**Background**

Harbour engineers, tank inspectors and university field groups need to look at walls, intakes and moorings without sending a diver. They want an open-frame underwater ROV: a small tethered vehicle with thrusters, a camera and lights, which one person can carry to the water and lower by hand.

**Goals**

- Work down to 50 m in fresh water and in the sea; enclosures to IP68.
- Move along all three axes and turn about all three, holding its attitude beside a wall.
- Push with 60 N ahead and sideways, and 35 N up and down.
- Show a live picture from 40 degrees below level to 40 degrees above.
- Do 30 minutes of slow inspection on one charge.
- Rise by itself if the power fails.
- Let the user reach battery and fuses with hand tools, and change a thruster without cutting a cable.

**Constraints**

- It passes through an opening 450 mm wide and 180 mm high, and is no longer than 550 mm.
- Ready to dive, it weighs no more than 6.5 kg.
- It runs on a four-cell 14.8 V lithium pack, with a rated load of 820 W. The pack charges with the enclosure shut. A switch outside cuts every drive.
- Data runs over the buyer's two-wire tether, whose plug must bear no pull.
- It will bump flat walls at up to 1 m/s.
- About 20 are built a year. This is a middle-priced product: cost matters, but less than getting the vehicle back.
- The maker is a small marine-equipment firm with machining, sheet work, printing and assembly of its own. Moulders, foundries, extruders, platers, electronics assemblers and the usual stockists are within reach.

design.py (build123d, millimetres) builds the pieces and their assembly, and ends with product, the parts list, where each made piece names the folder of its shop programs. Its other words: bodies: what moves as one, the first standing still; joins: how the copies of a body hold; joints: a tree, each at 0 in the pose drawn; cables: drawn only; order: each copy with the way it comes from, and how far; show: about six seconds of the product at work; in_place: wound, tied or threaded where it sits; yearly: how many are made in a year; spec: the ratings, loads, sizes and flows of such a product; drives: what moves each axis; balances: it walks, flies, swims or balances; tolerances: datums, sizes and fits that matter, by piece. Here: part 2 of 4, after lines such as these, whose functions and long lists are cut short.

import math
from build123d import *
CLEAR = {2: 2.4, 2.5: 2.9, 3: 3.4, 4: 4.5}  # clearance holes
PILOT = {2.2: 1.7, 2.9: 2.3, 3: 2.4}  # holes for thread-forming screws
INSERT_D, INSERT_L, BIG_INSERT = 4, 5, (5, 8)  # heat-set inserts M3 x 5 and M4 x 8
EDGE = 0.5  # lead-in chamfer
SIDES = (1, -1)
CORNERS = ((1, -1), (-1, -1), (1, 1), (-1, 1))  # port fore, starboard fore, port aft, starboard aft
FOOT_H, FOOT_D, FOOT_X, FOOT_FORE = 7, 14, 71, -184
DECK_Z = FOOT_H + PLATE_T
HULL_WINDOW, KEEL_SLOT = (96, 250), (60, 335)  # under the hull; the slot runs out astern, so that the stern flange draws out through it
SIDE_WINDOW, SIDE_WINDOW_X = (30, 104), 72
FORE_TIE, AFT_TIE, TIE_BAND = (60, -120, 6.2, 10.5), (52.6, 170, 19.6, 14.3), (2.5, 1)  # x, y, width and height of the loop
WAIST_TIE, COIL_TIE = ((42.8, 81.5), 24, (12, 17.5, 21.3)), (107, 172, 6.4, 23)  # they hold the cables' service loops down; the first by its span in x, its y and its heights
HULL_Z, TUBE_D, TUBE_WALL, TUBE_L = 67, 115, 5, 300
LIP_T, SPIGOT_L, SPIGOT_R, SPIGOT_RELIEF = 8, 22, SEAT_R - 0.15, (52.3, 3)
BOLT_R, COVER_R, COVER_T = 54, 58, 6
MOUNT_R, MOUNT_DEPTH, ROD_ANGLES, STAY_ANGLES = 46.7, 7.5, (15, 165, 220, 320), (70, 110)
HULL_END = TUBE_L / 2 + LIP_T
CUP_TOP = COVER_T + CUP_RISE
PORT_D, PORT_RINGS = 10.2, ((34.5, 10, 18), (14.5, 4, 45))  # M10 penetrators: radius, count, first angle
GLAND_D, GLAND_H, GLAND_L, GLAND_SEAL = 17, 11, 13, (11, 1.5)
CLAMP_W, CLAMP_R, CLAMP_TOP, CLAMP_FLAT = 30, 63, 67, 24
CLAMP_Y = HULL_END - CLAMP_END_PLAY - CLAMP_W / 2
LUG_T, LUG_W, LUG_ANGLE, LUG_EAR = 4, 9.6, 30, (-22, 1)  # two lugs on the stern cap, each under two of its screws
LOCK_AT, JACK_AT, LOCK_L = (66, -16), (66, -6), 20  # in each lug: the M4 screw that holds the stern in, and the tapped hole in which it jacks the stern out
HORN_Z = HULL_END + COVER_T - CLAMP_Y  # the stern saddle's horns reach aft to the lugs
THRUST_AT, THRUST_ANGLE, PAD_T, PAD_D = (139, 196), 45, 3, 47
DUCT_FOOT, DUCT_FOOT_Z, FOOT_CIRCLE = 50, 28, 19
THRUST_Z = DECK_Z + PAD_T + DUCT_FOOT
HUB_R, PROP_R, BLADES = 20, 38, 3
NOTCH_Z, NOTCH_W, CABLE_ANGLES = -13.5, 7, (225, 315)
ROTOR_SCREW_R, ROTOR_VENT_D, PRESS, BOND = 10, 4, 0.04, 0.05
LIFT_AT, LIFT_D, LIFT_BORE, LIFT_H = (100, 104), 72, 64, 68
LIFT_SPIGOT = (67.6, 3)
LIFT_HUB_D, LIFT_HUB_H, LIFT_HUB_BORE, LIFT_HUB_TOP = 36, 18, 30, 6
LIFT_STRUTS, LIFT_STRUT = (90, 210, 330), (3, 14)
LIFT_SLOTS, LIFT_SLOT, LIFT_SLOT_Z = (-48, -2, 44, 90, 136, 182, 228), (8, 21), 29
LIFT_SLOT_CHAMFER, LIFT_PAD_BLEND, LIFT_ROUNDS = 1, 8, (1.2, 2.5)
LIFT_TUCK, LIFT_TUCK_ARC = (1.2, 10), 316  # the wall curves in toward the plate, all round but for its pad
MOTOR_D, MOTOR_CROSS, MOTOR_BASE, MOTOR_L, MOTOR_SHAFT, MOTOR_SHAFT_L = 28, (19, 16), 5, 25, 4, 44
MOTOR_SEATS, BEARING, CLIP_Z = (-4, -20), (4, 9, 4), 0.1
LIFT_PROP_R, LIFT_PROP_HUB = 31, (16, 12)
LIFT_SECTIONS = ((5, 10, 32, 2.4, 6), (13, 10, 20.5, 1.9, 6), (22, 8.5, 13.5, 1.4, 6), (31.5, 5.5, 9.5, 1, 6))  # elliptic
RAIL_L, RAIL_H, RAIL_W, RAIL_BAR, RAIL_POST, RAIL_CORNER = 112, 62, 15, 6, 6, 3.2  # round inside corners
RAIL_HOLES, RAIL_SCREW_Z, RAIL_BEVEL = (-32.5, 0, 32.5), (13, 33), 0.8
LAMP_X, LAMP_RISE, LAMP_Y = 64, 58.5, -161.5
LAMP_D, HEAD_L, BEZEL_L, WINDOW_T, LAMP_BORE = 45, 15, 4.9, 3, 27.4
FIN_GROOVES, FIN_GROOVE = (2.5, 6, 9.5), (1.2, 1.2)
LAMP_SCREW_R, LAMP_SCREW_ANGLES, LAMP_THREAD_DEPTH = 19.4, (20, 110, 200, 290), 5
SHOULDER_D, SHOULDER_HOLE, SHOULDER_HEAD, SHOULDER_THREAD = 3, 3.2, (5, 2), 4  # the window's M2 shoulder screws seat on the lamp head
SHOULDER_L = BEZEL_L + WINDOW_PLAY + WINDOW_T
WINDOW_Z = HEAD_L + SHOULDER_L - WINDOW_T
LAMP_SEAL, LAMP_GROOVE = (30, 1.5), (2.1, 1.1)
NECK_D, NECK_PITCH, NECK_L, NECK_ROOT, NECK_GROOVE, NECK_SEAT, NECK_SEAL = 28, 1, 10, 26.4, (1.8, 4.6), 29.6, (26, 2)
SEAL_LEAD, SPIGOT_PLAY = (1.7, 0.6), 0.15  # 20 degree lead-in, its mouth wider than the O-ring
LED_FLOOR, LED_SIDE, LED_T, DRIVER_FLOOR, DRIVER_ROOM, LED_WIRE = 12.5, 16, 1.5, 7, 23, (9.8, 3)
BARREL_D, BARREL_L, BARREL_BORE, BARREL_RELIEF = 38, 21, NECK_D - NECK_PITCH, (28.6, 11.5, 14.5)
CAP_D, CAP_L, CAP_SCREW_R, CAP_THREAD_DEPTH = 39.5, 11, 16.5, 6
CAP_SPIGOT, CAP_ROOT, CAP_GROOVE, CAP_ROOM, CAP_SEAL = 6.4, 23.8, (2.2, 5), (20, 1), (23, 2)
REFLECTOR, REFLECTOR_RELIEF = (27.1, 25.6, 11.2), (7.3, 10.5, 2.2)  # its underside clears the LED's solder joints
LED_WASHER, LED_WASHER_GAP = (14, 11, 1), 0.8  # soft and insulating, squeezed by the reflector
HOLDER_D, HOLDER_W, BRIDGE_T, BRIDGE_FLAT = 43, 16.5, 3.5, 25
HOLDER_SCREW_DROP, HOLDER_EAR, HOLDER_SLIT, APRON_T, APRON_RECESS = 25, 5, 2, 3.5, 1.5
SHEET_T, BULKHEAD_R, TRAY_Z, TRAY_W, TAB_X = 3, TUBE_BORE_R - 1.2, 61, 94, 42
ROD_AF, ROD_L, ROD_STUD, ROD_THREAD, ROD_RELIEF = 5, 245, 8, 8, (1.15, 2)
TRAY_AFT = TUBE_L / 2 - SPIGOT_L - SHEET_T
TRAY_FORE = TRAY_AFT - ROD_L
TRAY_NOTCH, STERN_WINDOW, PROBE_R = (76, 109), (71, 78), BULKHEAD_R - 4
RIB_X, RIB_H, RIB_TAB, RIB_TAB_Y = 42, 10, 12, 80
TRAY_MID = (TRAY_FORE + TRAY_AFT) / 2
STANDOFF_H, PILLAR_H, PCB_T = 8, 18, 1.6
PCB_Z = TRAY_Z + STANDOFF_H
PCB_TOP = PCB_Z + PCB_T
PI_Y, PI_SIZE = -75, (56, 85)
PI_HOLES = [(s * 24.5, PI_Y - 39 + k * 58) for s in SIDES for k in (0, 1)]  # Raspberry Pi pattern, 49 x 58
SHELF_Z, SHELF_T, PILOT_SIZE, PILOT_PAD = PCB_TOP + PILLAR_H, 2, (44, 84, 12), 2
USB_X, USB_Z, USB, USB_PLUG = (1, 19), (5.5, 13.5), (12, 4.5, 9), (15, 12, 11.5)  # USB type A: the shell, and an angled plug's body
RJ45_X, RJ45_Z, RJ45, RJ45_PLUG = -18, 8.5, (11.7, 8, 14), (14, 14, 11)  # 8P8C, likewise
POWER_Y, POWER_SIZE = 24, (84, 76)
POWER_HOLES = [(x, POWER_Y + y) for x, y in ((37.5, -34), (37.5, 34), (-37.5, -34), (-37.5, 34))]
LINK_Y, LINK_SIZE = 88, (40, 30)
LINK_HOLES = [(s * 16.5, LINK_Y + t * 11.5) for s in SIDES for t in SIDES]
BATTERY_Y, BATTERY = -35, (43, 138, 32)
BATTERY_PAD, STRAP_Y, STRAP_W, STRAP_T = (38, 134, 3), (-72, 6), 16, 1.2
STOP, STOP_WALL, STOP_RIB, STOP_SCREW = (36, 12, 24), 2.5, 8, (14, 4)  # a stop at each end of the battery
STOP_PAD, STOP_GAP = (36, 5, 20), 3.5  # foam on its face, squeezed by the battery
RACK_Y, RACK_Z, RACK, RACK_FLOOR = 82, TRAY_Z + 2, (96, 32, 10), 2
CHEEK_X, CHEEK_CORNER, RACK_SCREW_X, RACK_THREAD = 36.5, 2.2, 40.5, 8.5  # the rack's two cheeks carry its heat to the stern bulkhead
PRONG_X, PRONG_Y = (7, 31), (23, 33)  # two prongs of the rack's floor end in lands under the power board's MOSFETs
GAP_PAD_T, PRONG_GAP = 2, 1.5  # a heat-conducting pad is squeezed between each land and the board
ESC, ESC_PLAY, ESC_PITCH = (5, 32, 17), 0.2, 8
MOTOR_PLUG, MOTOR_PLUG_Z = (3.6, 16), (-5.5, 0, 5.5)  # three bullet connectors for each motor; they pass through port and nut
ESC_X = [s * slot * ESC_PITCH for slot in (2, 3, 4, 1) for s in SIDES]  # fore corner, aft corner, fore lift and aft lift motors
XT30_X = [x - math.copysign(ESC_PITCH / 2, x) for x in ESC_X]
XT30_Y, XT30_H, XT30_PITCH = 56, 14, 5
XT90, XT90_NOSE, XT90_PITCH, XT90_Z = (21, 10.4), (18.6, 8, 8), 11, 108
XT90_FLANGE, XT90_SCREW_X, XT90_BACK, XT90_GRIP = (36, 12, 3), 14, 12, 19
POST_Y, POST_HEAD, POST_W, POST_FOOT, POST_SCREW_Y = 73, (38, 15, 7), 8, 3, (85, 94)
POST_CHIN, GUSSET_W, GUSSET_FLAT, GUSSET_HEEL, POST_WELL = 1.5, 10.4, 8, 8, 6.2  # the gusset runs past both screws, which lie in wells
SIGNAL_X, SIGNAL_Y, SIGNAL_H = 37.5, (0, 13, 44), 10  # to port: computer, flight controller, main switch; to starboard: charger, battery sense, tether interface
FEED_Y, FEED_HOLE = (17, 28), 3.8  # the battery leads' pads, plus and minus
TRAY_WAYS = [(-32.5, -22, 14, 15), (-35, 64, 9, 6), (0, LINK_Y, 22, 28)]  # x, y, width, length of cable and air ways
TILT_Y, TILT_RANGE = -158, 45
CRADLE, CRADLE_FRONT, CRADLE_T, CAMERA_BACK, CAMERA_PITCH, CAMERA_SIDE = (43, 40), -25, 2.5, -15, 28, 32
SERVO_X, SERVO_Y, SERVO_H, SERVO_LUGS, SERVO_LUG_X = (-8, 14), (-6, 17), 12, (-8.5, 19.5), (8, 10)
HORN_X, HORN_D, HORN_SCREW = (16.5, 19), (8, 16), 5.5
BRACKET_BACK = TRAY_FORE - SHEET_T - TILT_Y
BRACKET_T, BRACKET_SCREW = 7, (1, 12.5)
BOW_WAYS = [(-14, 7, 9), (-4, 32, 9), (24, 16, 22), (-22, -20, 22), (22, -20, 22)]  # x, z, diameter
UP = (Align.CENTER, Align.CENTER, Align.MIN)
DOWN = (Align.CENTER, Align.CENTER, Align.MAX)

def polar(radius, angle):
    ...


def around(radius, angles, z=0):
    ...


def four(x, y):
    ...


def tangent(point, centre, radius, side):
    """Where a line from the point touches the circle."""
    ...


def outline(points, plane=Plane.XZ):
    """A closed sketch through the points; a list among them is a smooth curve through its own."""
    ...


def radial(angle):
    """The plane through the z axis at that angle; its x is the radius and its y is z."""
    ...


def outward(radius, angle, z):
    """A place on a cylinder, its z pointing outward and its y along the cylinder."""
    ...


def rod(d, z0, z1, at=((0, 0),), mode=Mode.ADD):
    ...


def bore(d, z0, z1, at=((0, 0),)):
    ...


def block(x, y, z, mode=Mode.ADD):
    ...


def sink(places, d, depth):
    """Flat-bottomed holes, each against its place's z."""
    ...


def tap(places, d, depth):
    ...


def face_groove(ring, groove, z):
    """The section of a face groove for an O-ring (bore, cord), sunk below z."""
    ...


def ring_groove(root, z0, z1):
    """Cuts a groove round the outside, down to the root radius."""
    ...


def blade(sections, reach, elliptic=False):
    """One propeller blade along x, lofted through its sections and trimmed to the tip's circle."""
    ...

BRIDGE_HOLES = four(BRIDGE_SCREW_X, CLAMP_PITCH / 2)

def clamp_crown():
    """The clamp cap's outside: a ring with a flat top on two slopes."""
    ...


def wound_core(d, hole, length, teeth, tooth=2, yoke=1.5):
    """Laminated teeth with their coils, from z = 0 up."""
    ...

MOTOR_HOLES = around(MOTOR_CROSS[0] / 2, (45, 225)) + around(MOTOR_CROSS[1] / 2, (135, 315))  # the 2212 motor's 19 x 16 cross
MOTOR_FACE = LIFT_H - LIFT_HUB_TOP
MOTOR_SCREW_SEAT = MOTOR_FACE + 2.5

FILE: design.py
def make_lift_duct():
    """Its mounting pad points to -y."""
    r, inner, reach = LIFT_D / 2, LIFT_BORE / 2, LIFT_AT[1] - RAIL_L / 2
    spigot, hub, hub_low = LIFT_SPIGOT[0] / 2, LIFT_HUB_D / 2, LIFT_H - LIFT_HUB_H
    with BuildPart() as part:
        revolve(outline([(inner, -LIFT_SPIGOT[1]), (spigot - EDGE, -LIFT_SPIGOT[1]), (spigot, EDGE - LIFT_SPIGOT[1]), (spigot, 0), (r, 0), (r, LIFT_H), (inner, LIFT_H)]), Axis.Z)
        rod(LIFT_HUB_D, hub_low, LIFT_H)
        fillet(part.edges().group_by(Axis.Z)[-1].sort_by(SortBy.RADIUS)[1:], LIFT_ROUNDS[0])
        fillet(part.edges().group_by(Axis.Z)[-1].sort_by(SortBy.RADIUS)[0], LIFT_ROUNDS[1])
        for angle in LIFT_STRUTS:
            extrude(outline([(hub - 2, LIFT_H - LIFT_STRUT[1]), (inner + 2, LIFT_H - LIFT_STRUT[1]), (inner + 2, LIFT_H), (hub - 2, LIFT_H)], radial(angle)), LIFT_STRUT[0] / 2, both=True)
        with BuildPart():
            with BuildSketch() as pad:
                Circle(r)
                Rectangle(RAIL_W, reach, align=(Align.CENTER, Align.MAX))
                fillet([v for v in pad.vertices() if -r < v.Y < -inner], LIFT_PAD_BLEND)
                Circle(inner + 2, mode=Mode.SUBTRACT)
            extrude(amount=RAIL_H)
        with BuildSketch(*[Plane(outward(inner - 2, a, LIFT_SLOT_Z)) for a in LIFT_SLOTS]):
            SlotOverall(LIFT_SLOT[1], LIFT_SLOT[0], rotation=90)
        extrude(amount=r - inner + 2, mode=Mode.SUBTRACT)
        wall = max(part.faces().filter_by(GeomType.CYLINDER), key=lambda face: face.area)
        chamfer([edge for slot in wall.inner_wires() for edge in slot.edges()], LIFT_SLOT_CHAMFER)
        deep, high = LIFT_TUCK
        revolve(outline([[(r - deep, 0), (r - deep / 3, high / 2), (r + 0.1, high)], (r + 2, high), (r + 2, 0)], radial(90 - LIFT_TUCK_ARC / 2)), Axis.Z, LIFT_TUCK_ARC, mode=Mode.SUBTRACT)
        bore(LIFT_HUB_BORE, hub_low, MOTOR_FACE)
        bore(9, MOTOR_FACE, MOTOR_FACE + 2.6)
        bore(CLEAR[3], MOTOR_FACE, LIFT_H, MOTOR_HOLES)
        bore(6, MOTOR_SCREW_SEAT, LIFT_H, MOTOR_HOLES)
        with BuildSketch(Plane.XY.offset(MOTOR_FACE - 3)):
            SlotCenterPoint((0, -15), (0, -10.5), 6.6)
        extrude(amount=LIFT_HUB_TOP + 3, mode=Mode.SUBTRACT)
        sink([outward(reach, 270, z) for z in RAIL_SCREW_Z], INSERT_D, INSERT_L + 1)
    return part.part


def make_lift_stator():
    """Base, bearing tube and wound core; z = 0 is the mounting face."""
    with BuildPart() as part:
        rod(MOTOR_D, -MOTOR_BASE, 0)
        rod(11.5, MOTOR_SEATS[1], 0)
        with Locations((0, 0, -19)):
            add(wound_core(22, 11, 11, 12))
        bore(7.6, MOTOR_SEATS[1], 0)
        bore(BEARING[1], MOTOR_SEATS[0], 0)
        bore(BEARING[1], MOTOR_SEATS[1], MOTOR_SEATS[1] + BEARING[2])
        bore(3, -MOTOR_BASE, 0, MOTOR_HOLES)
    return part.part


def make_lift_rotor():
    """Bell with fourteen magnets, and the shaft with its clip groove, flat and M4 end."""
    with BuildPart() as part:
        rod(MOTOR_D, -MOTOR_L, -MOTOR_BASE - 1)
        bore(MOTOR_D - 2, 3 - MOTOR_L, 0)
        with Locations((0, 0, -13.5)), PolarLocations(12.3, 14):
            Box(1.8, 4, 11)
        bore(5, -MOTOR_L, 3 - MOTOR_L, around(10, range(0, 360, 72)))
        rod(5.4, -MOTOR_L, MOTOR_SEATS[1])
        rod(MOTOR_SHAFT, -MOTOR_SHAFT_L, CLIP_Z)
        rod(3.2, CLIP_Z, CLIP_Z + 0.65)
        rod(MOTOR_SHAFT, CLIP_Z + 0.65, 1.8)
        block((MOTOR_SHAFT / 2 - 0.5, 3), (-3, 3), (-MOTOR_SHAFT_L, -MOTOR_L), Mode.SUBTRACT)
    return part.part


def make_lift_propeller_right():
    with BuildPart() as part:
        rod(LIFT_PROP_HUB[0], 0, LIFT_PROP_HUB[1])
        one = blade(LIFT_SECTIONS, LIFT_PROP_R, elliptic=True)
        with PolarLocations(0, BLADES):
            add(one)
        with BuildSketch():
            Circle(MOTOR_SHAFT / 2 + 0.1)
            with Locations((MOTOR_SHAFT / 2 - 0.4, 0)):
                Rectangle(2, 5, align=(Align.MIN, Align.CENTER), mode=Mode.SUBTRACT)
        extrude(amount=LIFT_PROP_HUB[1], mode=Mode.SUBTRACT)
    return part.part


def make_lift_propeller_left():
    with BuildPart() as part:
        add(mirror(make_lift_propeller_right(), Plane.XZ, mode=Mode.PRIVATE))
    return part.part


# ---------------------------------------------------------------- lamps
def make_lamp_bridge():
    """About the hull's axis, y up, z forward. It straddles the fore clamp cap, with a stiffening apron before it, and holds each lamp in a slit ring."""
    lamp, ring, front = (LAMP_X, LAMP_RISE), HOLDER_D / 2, CLAMP_W / 2
    top, low = (BRIDGE_FLAT, CLAMP_TOP + BRIDGE_T), LAMP_RISE - HOLDER_SCREW_DROP - 4
    with BuildPart() as part:
        with BuildSketch():
            Polygon((0, 0), (LAMP_X - 12, low), (LAMP_X + HOLDER_EAR, low), (LAMP_X + HOLDER_EAR, LAMP_RISE), tangent(top, lamp, ring, -1), top, (0, top[1]), align=None)
            with Locations(lamp):
                Circle(ring)
                Circle(BARREL_D / 2 + 0.1, mode=Mode.SUBTRACT)
                Rectangle(HOLDER_SLIT, HOLDER_D, align=(Align.CENTER, Align.MAX), mode=Mode.SUBTRACT)
            Circle(COVER_R + 0.6, mode=Mode.SUBTRACT)
        extrude(amount=front + APRON_T, both=True)
        block((0, 2 * LAMP_X), (0, 2 * HULL_Z), (-front, -front - APRON_T), Mode.SUBTRACT)
        with BuildSketch():
            add(clamp_crown())
            Circle(CLAMP_R + 0.3)
        extrude(amount=front, both=True, mode=Mode.SUBTRACT)
        with BuildSketch(Plane.XY.offset(front + APRON_T)):
            add(clamp_crown())
        extrude(amount=-APRON_RECESS, mode=Mode.SUBTRACT)
        extrude(outline([(BRIDGE_FLAT + 3, -front), (LAMP_X - 16, front - HOLDER_W), (LAMP_X + ring, front - HOLDER_W), (LAMP_X + ring, -front)]), 2 * HULL_Z, both=True, mode=Mode.SUBTRACT)
        bore(CAP_D + 1, -front, front - HOLDER_W, [lamp])
        screw = Pos(LAMP_X + HOLDER_EAR, LAMP_RISE - HOLDER_SCREW_DROP, front - HOLDER_W / 2) * Rot(Y=90)
        sink([screw], PILOT[2.9], 13.6)
        sink([screw], CLEAR[3], HOLDER_EAR)
        mirror(about=Plane.YZ)
        sink([Pos(x, top[1], z) * Rot(X=-90) for x, z in BRIDGE_HOLES], CLEAR[4], BRIDGE_T + 1)
    return part.part


LAMP_HOLES = around(LAMP_SCREW_R, LAMP_SCREW_ANGLES)
CAP_HOLES = around(CAP_SCREW_R, LAMP_SCREW_ANGLES)


def make_lamp_head():
    """The LED's heat sink, with cooling grooves and an M28 x 1 neck."""
    r, neck, land, (near, far) = LAMP_D / 2, NECK_D / 2, (NECK_SEAT - SPIGOT_PLAY) / 2, NECK_GROOVE
    with BuildPart() as part:
        revolve(outline([(DRIVER_ROOM / 2, -NECK_L), (neck - 0.7, -NECK_L), (neck, 0.7 - NECK_L), (neck, -far), (NECK_ROOT / 2, -far), (NECK_ROOT / 2, -near), (land, -near), (land, 0), (r - 1, 0), (r, 1), (r, HEAD_L),
                         (LAMP_BORE / 2, HEAD_L), (LAMP_BORE / 2, LED_FLOOR), (0, LED_FLOOR), (0, DRIVER_FLOOR), (DRIVER_ROOM / 2, DRIVER_FLOOR)]), Axis.Z)
        for z in FIN_GROOVES:
            ring_groove(r - FIN_GROOVE[1], z, z + FIN_GROOVE[0])
        revolve(face_groove(LAMP_SEAL, LAMP_GROOVE, HEAD_L), Axis.Z, mode=Mode.SUBTRACT)
        tap([Pos(x, y, HEAD_L) for x, y, _ in LAMP_HOLES], 2, LAMP_THREAD_DEPTH)
        bore(LED_WIRE[1], DRIVER_FLOOR, LED_FLOOR, [(LED_WIRE[0], 0)])
    return part.part


def make_lamp_bezel():
    with BuildPart() as part:
        rod(LAMP_D, 0, BEZEL_L)
        bore(LAMP_BORE, 0, BEZEL_L)
        revolve(face_groove(LAMP_SEAL, LAMP_GROOVE, BEZEL_L), Axis.Z, mode=Mode.SUBTRACT)
        bore(SHOULDER_HOLE, 0, BEZEL_L, LAMP_HOLES)
    return part.part


def make_lamp_window():
    """The screws' shoulders take their tightening, so the heads bear on it with only the seal's push: 50 N each, or 4 to 5 MPa."""
    with BuildPart() as part:
        rod(LAMP_D, 0, WINDOW_T)
        chamfer(part.edges().sort_by(Axis.Z)[-1], EDGE)
        bore(SHOULDER_HOLE, 0, WINDOW_T, LAMP_HOLES)
    return part.part


REFLECTOR_Z = LED_FLOOR + LED_T + LED_WASHER_GAP
REFLECTOR_L = WINDOW_Z - REFLECTOR_Z


def make_reflector():
    (outer, mouth, throat), (foot, knee, rise) = (d / 2 for d in REFLECTOR), REFLECTOR_RELIEF
    with BuildPart() as part:
        revolve(outline([(throat, 0), (foot, 0), (knee, rise), (outer, rise), (outer, REFLECTOR_L), (mouth, REFLECTOR_L), (throat, EDGE)]), Axis.Z)
    return part.part


def make_lamp_barrel():
    r, room, seat, (relief, near, far), (long, deep) = BARREL_D / 2, BARREL_BORE / 2, NECK_SEAT / 2, BARREL_RELIEF, SEAL_LEAD
    with BuildPart() as part:
        revolve(outline([(seat + deep, 0), (r, 0), (r, EDGE - BARREL_L), (r - EDGE, -BARREL_L), (room + deep, -BARREL_L), (room, long - BARREL_L), (room, -far), (relief / 2, -far), (relief / 2, -near),
                         (NECK_D / 2, -near), (NECK_D / 2, -NECK_GROOVE[1]), (seat, -NECK_GROOVE[1]), (seat, -long)]), Axis.Z)
        tap([Pos(x, y, -BARREL_L) * Rot(X=180) for x, y, _ in CAP_HOLES], 2, CAP_THREAD_DEPTH)
    return part.part


def make_lamp_cap():
    """z = 0 at the barrel's end. It carries the cable, and goes on last without turning."""
    r, spigot, (room, floor) = CAP_D / 2, (BARREL_BORE - SPIGOT_PLAY) / 2, CAP_ROOM
    with BuildPart() as part:
        revolve(outline([(5, -CAP_L), (r - EDGE, -CAP_L), (r, EDGE - CAP_L), (r, 0), (spigot, 0), (spigot, CAP_SPIGOT - EDGE), (spigot - EDGE, CAP_SPIGOT), (room / 2, CAP_SPIGOT), (room / 2, -floor), (5, -floor)]), Axis.Z)
        ring_groove(CAP_ROOT / 2, *CAP_GROOVE)
        bore(CLEAR[2], -CAP_L, 0, CAP_HOLES)
    return part.part


def make_led():
    with BuildPart() as part:
        Box(LED_SIDE, LED_SIDE, LED_T, align=UP)
        rod(10.4, LED_T, LED_T + 1)
    return part.part


def make_led_driver():
    with BuildPart() as part:
        rod(17, -PCB_T, 0)
        block((-4, 3), (-3.5, 3.5), (-6, 0))
        block((4, 7), (-2.5, 2.5), (-3.2, 0))
    return part.part


# ---------------------------------------------------------------- tray
def bulkhead_blank():
    with BuildSketch() as sketch:
        Circle(BULKHEAD_R)
        with Locations(*[(s * (TAB_X + 5), TRAY_Z - HULL_Z - SHEET_T / 2) for s in SIDES]):
            Rectangle(10.4, SHEET_T + 0.2, mode=Mode.SUBTRACT)
        with Locations(*around(MOUNT_R, ROD_ANGLES)):
            Circle(CLEAR[3] / 2, mode=Mode.SUBTRACT)
    return sketch.sketch


RACK_SCREWS = [(s * RACK_SCREW_X, RACK_Z + RACK[2] / 2 - HULL_Z) for s in SIDES]


def make_stern_bulkhead():
    """It lies on the flange with heat-conducting paste, and the rack on it."""
    with BuildPart() as part:
        extrude(bulkhead_blank(), SHEET_T)
        with BuildSketch():
            Circle(STERN_WINDOW[1] / 2)
            Rectangle(*STERN_WINDOW, mode=Mode.INTERSECT)
        extrude(amount=SHEET_T, mode=Mode.SUBTRACT)
        bore(CLEAR[3], 0, SHEET_T, around(MOUNT_R, STAY_ANGLES) + RACK_SCREWS)
    return part.part


def make_bow_bulkhead():
    with BuildPart() as part:
        extrude(bulkhead_blank(), SHEET_T)
        for x, y, d in BOW_WAYS:
            bore(d, 0, SHEET_T, [(x, y)])
        bore(CLEAR[3], 0, SHEET_T, [(BRACKET_SCREW[0], s * BRACKET_SCREW[1]) for s in SIDES])
    return part.part


STOP_Y = [BATTERY_Y + s * (BATTERY[1] / 2 + STOP_GAP) for s in SIDES]
STOP_HOLES = [(t * STOP_SCREW[0], y + s * STOP_SCREW[1]) for s, y in zip(SIDES, STOP_Y) for t in SIDES]


def make_tray():
    with BuildPart() as part:
        with BuildSketch():
            with Locations((0, TRAY_MID)):
                Rectangle(TRAY_W, ROD_L + 2 * SHEET_T)
            with Locations((0, TRAY_FORE - SHEET_T), (0, TRAY_AFT + SHEET_T)):
                Rectangle(2 * TAB_X, 2 * SHEET_T, mode=Mode.SUBTRACT)
            with Locations((0, TRAY_NOTCH[1])):
                RectangleRounded(TRAY_NOTCH[0], 40, 5, align=(Align.CENTER, Align.MIN), mode=Mode.SUBTRACT)
            for x, y, w, h in TRAY_WAYS + [(s * (BATTERY[0] / 2 + 1.4), y, 3, STRAP_W + 2) for s in SIDES for y in STRAP_Y]:
                with Locations((x, y)):
                    RectangleRounded(w, h, 1, mode=Mode.SUBTRACT)
            with Locations(*[(x, TRAY_MID + y) for x, y in four(RIB_X, RIB_TAB_Y)]):
                Rectangle(SHEET_T + 0.3, RIB_TAB + 0.3, mode=Mode.SUBTRACT)
            with Locations(*PI_HOLES, *POWER_HOLES, *LINK_HOLES):
                Circle(CLEAR[2.5] / 2, mode=Mode.SUBTRACT)
            with Locations(*STOP_HOLES):
                Circle(CLEAR[3] / 2, mode=Mode.SUBTRACT)
        extrude(amount=SHEET_T)
    return part.part


def make_battery_stop():
    """A wall on two ribs that hangs under the tray; y = 0 is its face, toward the battery."""
    (w, deep, h), (x, y) = STOP, STOP_SCREW
    with BuildPart() as part:
        block((-w / 2, w / 2), (0, STOP_WALL), (-h, 0))
        for s in SIDES:
            extrude(outline([(0, 0), (deep, 0), (deep, -INSERT_L), (STOP_WALL, -h), (0, -h)], Plane.YZ.offset(s * x)), STOP_RIB / 2, both=True)
        bore(INSERT_D, -INSERT_L - 1.5, 0, [(s * x, y) for s in SIDES])
    return part.part


def make_tray_rib():
    """Lies along x; its two tabs stand up into the tray."""
    with BuildPart() as part:
        with BuildSketch():
            Rectangle(ROD_L - 1, RIB_H, align=(Align.CENTER, Align.MAX))
            with Locations((RIB_TAB_Y, 0), (-RIB_TAB_Y, 0)):
                Rectangle(RIB_TAB, SHEET_T, align=(Align.CENTER, Align.MIN))
        extrude(amount=SHEET_T)
    return part.part


def make_shelf():
    with BuildPart() as part:
        with BuildSketch():
            RectangleRounded(PI_SIZE[0] + 1, PI_SIZE[1] + 1, 4)
            with Locations(*[(x, y - PI_Y) for x, y in PI_HOLES]):
                Circle(CLEAR[2.5] / 2, mode=Mode.SUBTRACT)
        extrude(amount=SHELF_T)
    return part.part


def make_tie_rod():
    """z = 0 at the shoulder of its M3 stud."""
    with BuildPart() as part:
        with BuildSketch():
            RegularPolygon(ROD_AF / 2, 6, major_radius=False)
        extrude(amount=-ROD_L)
        revolve(outline([(0, 0), (ROD_RELIEF[0], 0), ROD_RELIEF, (1.5, ROD_RELIEF[1]), (1.5, ROD_STUD - 0.4), (1.1, ROD_STUD), (0, ROD_STUD)]), Axis.Z)
        tap([Pos(0, 0, -ROD_L) * Rot(X=180)], 3, ROD_THREAD)
    return part.part


CHEEK_END = TRAY_AFT - RACK_Y
LAND_Y, LAND_H = [y - RACK_Y for y in PRONG_Y], PCB_Z - PRONG_GAP - RACK_Z


def rack_plan(corner=CHEEK_CORNER):
    with BuildSketch() as plan:
        with Locations((0, -RACK[1] / 2)):
            Rectangle(RACK[0], RACK[1] / 2 + CHEEK_END, align=(Align.CENTER, Align.MIN))
        with Locations((0, RACK[1] / 2)):
            RectangleRounded(2 * CHEEK_X, 2 * CHEEK_END, corner, align=(Align.CENTER, Align.MIN), mode=Mode.SUBTRACT)
        chamfer(plan.vertices().group_by(Axis.Y)[0], RACK[0] / 2 - CHEEK_X - 2)
        with Locations(*[(s * sum(PRONG_X) / 2, LAND_Y[0]) for s in SIDES]):
            Rectangle(PRONG_X[1] - PRONG_X[0], -LAND_Y[0], align=(Align.CENTER, Align.MIN))
        fillet([v for v in plan.vertices() if abs(v.Y + RACK[1] / 2) < 0.01 and abs(v.X) < CHEEK_X], corner)
    return plan.sketch


def make_controller_rack():
    """Heat sink for the eight speed controllers and the power board; it hangs on the stern bulkhead, clear of the tray."""
    with BuildPart() as part:
        extrude(rack_plan(), RACK[2])
        across = (-RACK[0] / 2, RACK[0] / 2)
        block(across, LAND_Y, (LAND_H, RACK[2]), Mode.SUBTRACT)
        block(across, (LAND_Y[1], -RACK[1] / 2), (RACK_FLOOR, RACK[2]), Mode.SUBTRACT)
        with Locations(*[(x, 0, RACK_FLOOR) for x in ESC_X]):
            Box(ESC[0] + ESC_PLAY, 2 * CHEEK_END, RACK[2], align=UP, mode=Mode.SUBTRACT)
        bore(3, 0, RACK[2], [(0, y - RACK_Y) for y in POST_SCREW_Y])
        tap([Pos(x, CHEEK_END, RACK[2] / 2) * Rot(X=-90) for x, _ in RACK_SCREWS], 3, RACK_THREAD)
    return part.part


def make_socket_post():
    """Stands on the rack and holds the battery socket up, where a hand reaches the plug; y = 0 is the socket's seat."""
    (w, h, t), rise, heel = POST_HEAD, XT90_Z - RACK_Z - RACK[2], RACK_Y + RACK[1] / 2 - POST_Y
    neck, screws = rise - h / 2 - POST_CHIN, [(0, y - POST_Y) for y in POST_SCREW_Y]
    with BuildPart() as part:
        block((-POST_W / 2, POST_W / 2), (-t, 0), (0, neck))
        extrude(outline([(-2, 0), (heel, 0), (heel, GUSSET_HEEL), (GUSSET_FLAT, neck), (-2, neck)], Plane.YZ), GUSSET_W / 2, both=True)
        with BuildSketch(Plane.XZ):
            with Locations((0, rise - POST_CHIN / 2)):
                RectangleRounded(w, h + POST_CHIN, 4)
            with Locations((0, rise)):
                RectangleRounded(XT90[0] + 0.5, XT90[1] + 0.5, 3, mode=Mode.SUBTRACT)
            with Locations(*[(s * XT90_SCREW_X, rise) for s in SIDES]):
                Circle(PILOT[2.9] / 2, mode=Mode.SUBTRACT)
        extrude(amount=t)
        bore(CLEAR[3], 0, POST_FOOT, screws)
        bore(POST_WELL, POST_FOOT, neck, screws)
    return part.part


def make_power_board():
    with BuildPart() as part:
        with BuildSketch():
            Rectangle(*POWER_SIZE)
            with Locations(*[(x, y - POWER_Y) for x, y in POWER_HOLES]):
                Circle(1.35, mode=Mode.SUBTRACT)
            with Locations(*[(x, XT30_Y - POWER_Y + s * XT30_PITCH / 2) for x in XT30_X for s in SIDES]):
                Circle(1.35, mode=Mode.SUBTRACT)
            with Locations(*[(0, y - POWER_Y) for y in FEED_Y]):
                Circle(FEED_HOLE / 2, mode=Mode.SUBTRACT)
        extrude(amount=PCB_T)
    return part.part


def make_servo_bracket():
    """About the tilt axis, which is x."""
    x0, x1 = SERVO_LUG_X[0] - 5, SERVO_LUG_X[0]
    with BuildPart() as part:
        with BuildSketch(Plane.YZ.offset(x0)):
            Circle(12.5)
            Rectangle(BRACKET_BACK, 20, align=(Align.MIN, Align.CENTER))
            with Locations((sum(SERVO_Y) / 2, 0)):
                Rectangle(SERVO_Y[1] - SERVO_Y[0] + 0.5, SERVO_H + 0.5, mode=Mode.SUBTRACT)
            with Locations(*[(y, 0) for y in SERVO_LUGS]):
                Circle(PILOT[2.2] / 2, mode=Mode.SUBTRACT)
        extrude(amount=x1 - x0)
        block((-6, x1), (BRACKET_BACK - BRACKET_T, BRACKET_BACK), (-16, 16))
        sink([Pos(BRACKET_SCREW[0], BRACKET_BACK, s * BRACKET_SCREW[1]) * Rot(X=-90) for s in SIDES], PILOT[2.9], BRACKET_T)
    return part.part


CAMERA_HOLES = four(CAMERA_PITCH / 2, CAMERA_PITCH / 2)


def make_camera_cradle():
    """About the tilt axis: a framed front plate, four posts and a cheek that the servo's horn carries."""
    back, seat = CRADLE_FRONT + CRADLE_T, CAMERA_BACK - PCB_T
    with BuildPart() as part:
        with BuildSketch(Plane.XZ.offset(-back)):
            RectangleRounded(*CRADLE, 2)
            Circle(7.5, mode=Mode.SUBTRACT)
        extrude(amount=CRADLE_T)
        with BuildSketch(Plane.XZ.offset(-CRADLE_FRONT)):
            RectangleRounded(CRADLE[0] - 10, CRADLE[1] - 10, 2)
        extrude(amount=-1, mode=Mode.SUBTRACT)
        with BuildSketch(Plane.XZ.offset(-seat)):
            with Locations(*CAMERA_HOLES):
                Circle(2.5)
        extrude(amount=seat - back)
        sink([Pos(x, seat, z) * Rot(X=-90) for x, z in CAMERA_HOLES], PILOT[2.2], seat - CRADLE_FRONT)
        with BuildSketch(Plane.YZ.offset(HORN_X[1])):
            Circle(9)
            Polygon((back, 16), (back, -16), (0, -9), (0, 9), align=None)
            with Locations((0, HORN_SCREW), (0, -HORN_SCREW)):
                Circle(CLEAR[2] / 2, mode=Mode.SUBTRACT)
        extrude(amount=CRADLE_T)
    return part.part

# ---------------------------------------------------------------- bought units
def make_camera():
    with BuildPart() as part:
        with BuildSketch(Plane.XZ.offset(-CAMERA_BACK)):
            RectangleRounded(CAMERA_SIDE, CAMERA_SIDE, 1.5)
            with Locations(*CAMERA_HOLES):
                Circle(CLEAR[2] / 2, mode=Mode.SUBTRACT)
        extrude(amount=PCB_T)
        block((-8, 8), (CAMERA_BACK - 6, CAMERA_BACK - 1), (-8, 8))
        with Locations(Pos(0, CAMERA_BACK - 6, 0) * Rot(X=90)):
            Cylinder(7, 6, align=UP)
        sink([Pos(0, CAMERA_BACK - 12, 0) * Rot(X=90)], 9, 1)
        block((-15.5, -10.5), (CAMERA_BACK, CAMERA_BACK + 3), (-4, 4))
    return part.part


def make_servo():
    with BuildPart() as part:
        block(SERVO_X, SERVO_Y, (-SERVO_H / 2, SERVO_H / 2))
        block(SERVO_LUG_X, (SERVO_LUGS[0] - 2, SERVO_LUGS[1] + 2), (-SERVO_H / 2, SERVO_H / 2))
        sink([Pos(SERVO_LUG_X[1], y, 0) * Rot(Y=90) for y in SERVO_LUGS], CLEAR[2], 2)
        sink([Pos(SERVO_X[1], 0, 0) * Rot(Y=90)], 4.9, 6)
    return part.part


def make_servo_horn():
    with BuildPart() as part:
        with Locations(Pos(HORN_X[1], 0, 0) * Rot(Y=90)):
            Cylinder(2.4, HORN_X[1] - SERVO_X[1] + 5.9, align=DOWN)
        with BuildSketch(Plane.YZ.offset(HORN_X[0])):
            SlotOverall(HORN_D[1], HORN_D[0], rotation=90)
        extrude(amount=HORN_X[1] - HORN_X[0])
        sink([Pos(HORN_X[1], 0, s * HORN_SCREW) * Rot(Y=90) for s in SIDES], 2, HORN_X[1] - HORN_X[0])
    return part.part


def make_computer():
    end = PI_SIZE[1] / 2
    with BuildPart() as part:
        with BuildSketch():
            RectangleRounded(*PI_SIZE, 3)
            with Locations(*[(x, y - PI_Y) for x, y in PI_HOLES]):
                Circle(1.35, mode=Mode.SUBTRACT)
        extrude(amount=PCB_T)
        block((RJ45_X - 8, RJ45_X + 8), (end - 19, end + 2), (PCB_T, 15))  # Ethernet
        for x in USB_X:
            block((x - 6.8, x + 6.8), (end - 15, end + 2), (PCB_T, 17))  # USB
        for x, z, (w, h, deep) in [(RJ45_X, RJ45_Z, RJ45)] + [(x, z, USB) for x in USB_X for z in USB_Z]:
            block((x - w / 2, x + w / 2), (end + 2 - deep, end + 2), (z - h / 2, z + h / 2), Mode.SUBTRACT)
        block((22, 27), (-35, 15), (PCB_T, 10))  # pin header
        block((-10, 5), (-21, -6), (PCB_T, 10))  # processor and heat sink
        block((-22, -6), (2 - end + 6, 2 - end + 9), (PCB_T, 7))  # ribbon socket, unused
    return part.part


def data_plug(shell, body, drop):
    """An angled plug; y = 0 is the socket's mouth, and its body reaches drop below the shell's middle."""
    with BuildPart() as part:
        block((-body[0] / 2, body[0] / 2), (0, body[1]), (-drop, body[2] - drop))
        fillet(part.edges().filter_by(Axis.Y), 1.5)
        Box(shell[0] + PRESS, shell[2], shell[1] + PRESS, align=(Align.CENTER, Align.MAX, Align.CENTER))
    return part.part


def make_flight_controller():
    (w, l, h) = PILOT_SIZE
    with BuildPart() as part:
        Box(w - 8, l - 14, PILOT_PAD, align=UP)
        with BuildSketch(Plane.XY.offset(PILOT_PAD)):
            RectangleRounded(w, l, 3)
        extrude(amount=h)
        chamfer(part.edges().group_by(Axis.Z)[-1], 1)
        with Locations((0, 0, PILOT_PAD + h)), GridLocations(24, 14, 2, 5):
            Box(9, 4, 3, align=DOWN, mode=Mode.SUBTRACT)
    return part.part


def make_tether_interface():
    with BuildPart() as part:
        Box(*LINK_SIZE, PCB_T, align=DOWN)
        bore(2.7, -PCB_T, 0, [(x, y - LINK_Y) for x, y in LINK_HOLES])
        block((-20, -2), (-7.5, 7.5), (-11, 0))
        block((2, 20), (-7.5, 7.5), (-9, 0))
    return part.part


def make_speed_controller():
    with BuildPart() as part:
        Box(*ESC, align=UP)
        fillet(part.edges().filter_by(Axis.Y), 1)
    return part.part


def make_battery():
    with BuildPart() as part:
        Box(*BATTERY, align=DOWN)
        fillet(part.edges().filter_by(Axis.Y), 2)
    return part.part


def make_battery_pad():
    with BuildPart() as part:
        Box(*BATTERY_PAD, align=DOWN)
    return part.part


def make_stop_pad():
    """As it lies on a battery stop, before the battery presses it."""
    with BuildPart() as part:
        Box(*STOP_PAD, align=(Align.CENTER, Align.MAX, Align.MIN))
    return part.part


def make_gap_pad():
    """As it lies on a land of the rack, before the board presses it."""
    with BuildPart() as part:
        Box(PRONG_X[1] - PRONG_X[0], PRONG_Y[1] - PRONG_Y[0], GAP_PAD_T, align=UP)
    return part.part


def band(w, h, width, thickness):
    """A closed band round a rectangle that hangs below z = 0; its buckle or head is left off"""
    with BuildPart() as part:
        with BuildSketch(Plane.XZ):
            with Locations((0, -h / 2)):
                RectangleRounded(w + 2 * thickness, h + 2 * thickness, thickness)
                Rectangle(w, h, mode=Mode.SUBTRACT)
        extrude(amount=width / 2, both=True)
    return part.part


def make_waist_tie():
    """Drawn tight round six runs of cable and the plate's bar between hull and side windows; its head is left off"""
    (inner, outer), _, (low, high, top) = WAIST_TIE
    near, far = HULL_WINDOW[0] / 2, SIDE_WINDOW_X - SIDE_WINDOW[0] / 2
    with BuildPart() as part:
        with BuildSketch(Plane.XZ):
            bundle = Polygon((near, FOOT_H), (far, FOOT_H), (outer, low), (outer, high), (far, top), (inner, high), (inner, low), align=None)
            offset(amount=TIE_BAND[1])
            add(bundle, mode=Mode.SUBTRACT)
        extrude(amount=TIE_BAND[0] / 2, both=True)
    return part.part


def make_strap():
    return band(BATTERY[0], BATTERY[2] + BATTERY_PAD[2] + SHEET_T, STRAP_W, STRAP_T)


def make_battery_socket():
    """z = 0 is the back of its flange, and the plug comes from +z."""
    with BuildPart() as part:
        with BuildSketch():
            RectangleRounded(*XT90_FLANGE[:2], 3)
        extrude(amount=XT90_FLANGE[2])
        with BuildSketch(Plane.XY.offset(-XT90_BACK)):
            RectangleRounded(*XT90, 3)
        extrude(amount=XT90_BACK + XT90_NOSE[2])
        with BuildSketch():
            RectangleRounded(*XT90_NOSE[:2], 2)
        extrude(amount=XT90_NOSE[2], mode=Mode.SUBTRACT)
        bore(CLEAR[3], 0, XT90_FLANGE[2], [(s * XT90_SCREW_X, 0) for s in SIDES])
        bore(5, -XT90_BACK, 2 - XT90_BACK, [(s * XT90_PITCH / 2, 0) for s in SIDES])
    return part.part


def make_battery_plug():
    with BuildPart() as part:
        with BuildSketch():
            RectangleRounded(XT90_NOSE[0] + PRESS, XT90_NOSE[1] + PRESS, 2)
        extrude(amount=XT90_NOSE[2])
        with BuildSketch(Plane.XY.offset(XT90_NOSE[2])):
            RectangleRounded(*XT90, 3)
        extrude(amount=XT90_GRIP)
    return part.part


def plug(w, l, h):
    """A keyed socket and its plug, drawn as one piece and without pins"""
    with BuildPart() as part:
        Box(w, l, h, align=UP)
        chamfer(part.edges().filter_by(Axis.Z).group_by(Axis.Y)[0], 1.2)
        with BuildSketch(Plane.XY.offset(h / 2)):
            Rectangle(w + 1, l + 1)
            Rectangle(w - 1, l - 1, mode=Mode.SUBTRACT)
        extrude(amount=0.5, mode=Mode.SUBTRACT)
    return part.part


def make_motor_plug():
    """A bullet and its socket in their sleeves, drawn as one piece"""
    d, length = MOTOR_PLUG
    with BuildPart() as part:
        rod(d, 0, length)
        chamfer(part.edges().sort_by(Axis.Z)[-1], EDGE)
        ring_groove(d / 2 - 0.3, length / 2, length / 2 + 0.5)
    return part.part


def make_leak_probe():
    with BuildPart() as part:
        Box(12, 6, 4, align=UP)
    return part.part


def port_fitting(head, way=0):
    """An M10 bulkhead fitting with a face groove: z = 0 is the cap's outside."""
    with BuildPart() as part:
        revolve(outline([(way / 2, -GLAND_L), (4.3, -GLAND_L), (5, 0.7 - GLAND_L), (5, 0), (GLAND_D / 2, 0), (GLAND_D / 2, 5), *head, (way / 2, head[-1][1])]), Axis.Z)
        for s in SIDES:
            block((s * 7.5, s * 9), (-6, 6), (1.5, 5), Mode.SUBTRACT)
        revolve(outline([(5.25, 0), (7.35, 0), (7.35, 1.15), (5.25, 1.15)]), Axis.Z, mode=Mode.SUBTRACT)
    return part.part


# ---------------------------------------------------------------- standard parts
def hexagon(af, z0, z1, mode=Mode.ADD):
    with BuildSketch(Plane.XY.offset(z0)) as sketch:
        RegularPolygon(af / 2, 6, major_radius=False)
    extrude(sketch.sketch, z1 - z0, mode=mode)


def screw(head, d, length, key, point=0.12):
    top = head[-1][1]
    with BuildPart() as part:
        revolve(outline([(0, -length), (max(d / 2 - point * d, 0.2), -length), (d / 2, point * d - length), *head, (0, top)]), Axis.Z)
        hexagon(key, top - 0.35 * d, top, Mode.SUBTRACT)
    return part.part


def button_screw(d, length):
    r, h = 0.95 * d, 0.55 * d
    return screw([(d / 2, 0), (r, 0), (r, 0.15 * h), (0.9 * r, 0.4 * h), (0.65 * r, 0.75 * h), (0.42 * r, h)], d, length, 0.62 * d)


def cap_screw(d, length):
    r = {2: 1.9, 3: 2.75, 4: 3.5}[d]
    return screw([(d / 2, 0), (r, 0), (r, 0.9 * d), (r - 0.1 * d, d)], d, length, 0.8 * d)


def shoulder_screw():
    """z = 0 is under its head."""
    r, (head, high) = SHOULDER_D / 2, SHOULDER_HEAD
    return screw([(1, -SHOULDER_L), (r, -SHOULDER_L), (r, 0), (head / 2, 0), (head / 2, high - 0.3), (head / 2 - 0.3, high)], 2, SHOULDER_L + SHOULDER_THREAD, 2)


def tapping_screw(d, length):
    r, h = 0.95 * d, 0.83 * d
    return screw([(d / 2, 0), (r, 0), (r, 0.55 * h), (0.65 * r, h)], d, length, 0.7 * d, 0.45)


def nut(d, af, h):
    with BuildPart() as part:
        hexagon(af, 0, h)
        bore(d, 0, h)
    return part.part


def bush(d, hole, z0, z1):
    with BuildPart() as part:
        rod(d, z0, z1)
        bore(hole, z0, z1)
    return part.part


def o_ring(hole, cord):
    with BuildPart() as part:
        Torus((hole + cord) / 2, cord / 2)
    return part.part


def make_pillar():
    with BuildPart() as part:
        hexagon(4.5, 0, PILLAR_H)
        rod(2.5, -6, 0)
        bore(2.5, PILLAR_H - 7, PILLAR_H)
    return part.part


def make_clip():
    with BuildPart() as part:
        rod(7, 0, 0.6)
        bore(3.2, 0, 0.6)
        block((0, 4), (-1.3, 1.3), (0, 0.6), Mode.SUBTRACT)
    return part.part


# ---------------------------------------------------------------- places
def facing(origin, way):
    """A place whose z points along a level way, and whose y is up."""
    return Plane(origin, x_dir=(-way[1], way[0], 0), z_dir=(*way, 0)).location


FLIP = Rot(X=180)
TAILS = [(-sx * math.sin(math.radians(THRUST_ANGLE)), sy * math.cos(math.radians(THRUST_ANGLE))) for sx, sy in CORNERS]
THRUSTERS = [facing((*at, THRUST_Z), way) * Pos(Z=-DUCT_FOOT_Z) for at, way in zip(four(*THRUST_AT), TAILS)]
ROTORS = [t * Rot(Z=CABLE_ANGLES[0]) for t in THRUSTERS]
LIFTS = [Pos(x, y, DECK_Z) * Rot(Z=0 if y > 0 else 180) for x, y in four(*LIFT_AT)]
MOTORS = [place * Pos(Z=MOTOR_FACE) for place in LIFTS]
RIGHT_HANDED, LEFT_HANDED = (0, 3), (1, 2)
BOW, STERN = (facing((0, s * TUBE_L / 2, HULL_Z), (0, s)) for s in (-1, 1))
CLAMPS = [facing((0, s * CLAMP_Y, HULL_Z), (0, s)) for s in (-1, 1)]
RAILS = [facing((s * LIFT_AT[0], 0, DECK_Z), (s, 0)) for s in SIDES]
LAMPS = [facing((s * LAMP_X, LAMP_Y, HULL_Z + LAMP_RISE), (0, -1)) for s in SIDES]
LUGS = [STERN * Pos(Z=LIP_T + COVER_T), STERN * Pos(Z=LIP_T + COVER_T + LUG_T) * Rot(Y=180)]
LUG_ANGLES = [side + s * LUG_ANGLE for side in (180, 360) for s in SIDES]
LOCKS = [CLAMPS[1] * Pos(s * LOCK_AT[0], LOCK_AT[1], HORN_Z) for s in SIDES]
STOPS = [Pos(0, y, TRAY_Z - SHEET_T) * Rot(Z=turn) for y, turn in zip(STOP_Y, (0, 180))]
TILT = Pos(0, TILT_Y, HULL_Z)
SOCKET = facing((0, POST_Y, XT90_Z), (0, 1))
SIGNAL_PLUGS = [(s * SIGNAL_X, y) for s in SIDES for y in SIGNAL_Y]
FIVE_VOLT_PLUGS, (SWITCH_AT, CHARGER_AT, SENSE_AT) = SIGNAL_PLUGS[:2] + SIGNAL_PLUGS[5:], SIGNAL_PLUGS[2:5]
CAP_OUT = HULL_END + CUP_TOP

# The cap's ports as (x, height above the hull's axis), by what goes through them
(OUTER_R, _, _), (INNER_R, _, _) = PORT_RINGS
both = lambda p: [(s * p[0], p[1]) for s in SIDES]
MOTOR_PORTS = both(polar(OUTER_R, -54)) + both(polar(OUTER_R, -18)) + both(polar(OUTER_R, 18)) + both(polar(INNER_R, -45))
LAMP_PORTS = both(polar(OUTER_R, 54))
VENT_PORT, DEPTH_PORT = both(polar(INNER_R, 45))
SWITCH_PORT, TETHER_PORT = (0, OUTER_R), (0, -OUTER_R)
ALL_PORTS = MOTOR_PORTS + LAMP_PORTS + [SWITCH_PORT, VENT_PORT, DEPTH_PORT, TETHER_PORT]
port = lambda p: facing((p[0], CAP_OUT, HULL_Z + p[1]), (0, 1))
LAMP_GLANDS = [port(p) for p in LAMP_PORTS] + [lamp * Pos(Z=-BARREL_L - CAP_L) * FLIP for lamp in LAMPS]


# ---------------------------------------------------------------- wiring
def lead(d, finish, corners, bend=4):
    """A cable on the frame along straight runs, each corner rounded to bend x d, or as much as the runs allow."""
    points = [Vector(c) for c in corners]
    points[1:-1] = [b for a, b, c in zip(points, points[1:], points[2:]) if (b - a).get_angle(c - b) > 0.01]
    runs = [b - a for a, b in zip(points, points[1:])]
    turns = [0] + [math.tan(math.radians(a.get_angle(b)) / 2) for a, b in zip(runs, runs[1:])] + [0]
    room = [0.99 * run.length / max(a + b, 1e-6) for run, a, b in zip(runs, turns, turns[1:])]
    way = [(points[0], runs[0])]
    for k in range(1, len(points) - 1):
        radius, a, b = min(max(bend * d, d / max(turns[k], 1e-6)), room[k - 1], room[k]), runs[k - 1].normalized(), runs[k].normalized()
        crown = points[k] + (b - a).normalized() * radius * (math.hypot(1, turns[k]) - 1)
        way += [(points[k] - a * radius * turns[k], a), (crown, a + b), (points[k] + b * radius * turns[k], b)]
    way.append((points[-1], runs[-1]))
    way = [w for w, following in zip(way, way[1:]) if (following[0] - w[0]).length > 0.4 * d] + way[-1:]
    return {"d": d, "finish": finish, "through": [["frame", [round(v, 2) for v in p], [round(v, 3) for v in t.normalized()]] for p, t in way]}


BLACK, RED, WHITE, YELLOW, BLUE = "black rubber", "#c0281e plastic", "white plastic", "#d8b020 plastic", "#3060b0 plastic"
MOTOR_CABLE, LAMP_CABLE, LAMP_ARCH = 6, 4.5, (138, 131)
LIFT_CABLE, WRAP_D, WRAP_POINTS = LAMP_CABLE, 6, 7  # each lift cable is wrapped in tape from its hub through its first two bends
LANE_X, LANE_Z = (46, 53, 60), DECK_Z + MOTOR_CABLE / 2 + 0.4  # the fore corner, aft lift and fore lift cables run aft side by side
LOOP_Z = 54  # service loops stand between hull and rail, and let the stern draw out 345 with its tray
COIL_X, COIL_Y, COIL_PITCH = (67, COIL_TIE[0]), (146, 196), 6.9  # the aft corner cable's lies in two turns behind the lift duct
CORE, FOLD_Y = 1.8, (138, 170)  # inside the cap the jackets end, and each lead lies in a fold that lets the cap draw back 70
PHASES = ((BLUE, -1.85), (WHITE, 0), (YELLOW, 1.85))
ESC_Z, ESC_AFT = RACK_Z + RACK_FLOOR, RACK_Y + ESC[1] / 2
ESC_TOP, ESC_LEAD_Z = ESC_Z + ESC[2], ESC_Z + ESC[2] / 2
XT30_TOP, SIGNAL_TOP, USB_TOP = PCB_TOP + XT30_H, PCB_TOP + SIGNAL_H, PCB_Z + USB_Z[1] + USB_PLUG[2] - USB[1]
PILOT_AFT, PILOT_FORE, PI_AFT = PI_Y + PILOT_SIZE[1] / 2, PI_Y - PILOT_SIZE[1] / 2, PI_Y + PI_SIZE[1] / 2 + 2
PORT_IN, BATTERY_AFT, DATA_Y = CAP_OUT - GLAND_L, BATTERY_Y + BATTERY[1] / 2, PI_AFT + 7


def mirrored(s, corners):
    return [(s * x, y, z) for x, y, z in corners]


def in_hub(k, radius, z=NOTCH_Z, aside=0):
    """A point on the way out of thruster k's hub, through the low notch on its inboard side."""
    angle = CABLE_ANGLES[0 if k in RIGHT_HANDED else 1]
    return tuple((THRUSTERS[k] * Rot(Z=angle) * Pos(radius, aside, z)).position)


def to_port(at, turn_y):
    """From the loop astern through a penetrator, to where the jacket ends inside."""
    return [(at[0], y, HULL_Z + at[1]) for y in (turn_y, PORT_IN)]


def fold(at, x, step, aside=0, rise=0):
    """From a fitting's inner end into the upright plane at x, and there forward, back and forward again, each leg a step above the last."""
    (fore, aft), z = FOLD_Y, HULL_Z + at[1]
    skew = aside * math.tan(math.atan2(x - at[0], PORT_IN - 3 - aft) / 2)
    legs = [(aft + skew, 0), (fore, 0), (fore, 1), (aft, 1), (aft, 2), (fore - 3, 2)]
    return [(at[0] + aside, y, z) for y in (PORT_IN, PORT_IN - 3 + skew)] + [(x + aside, y, z + rise + k * step) for y, k in legs]


def wrapped(cable):
    return [cable, cable | {"d": WRAP_D, "through": cable["through"][:WRAP_POINTS]}]


def in_lamp(n, points):
    return [tuple((LAMPS[n] * Pos(*p)).position) for p in points]
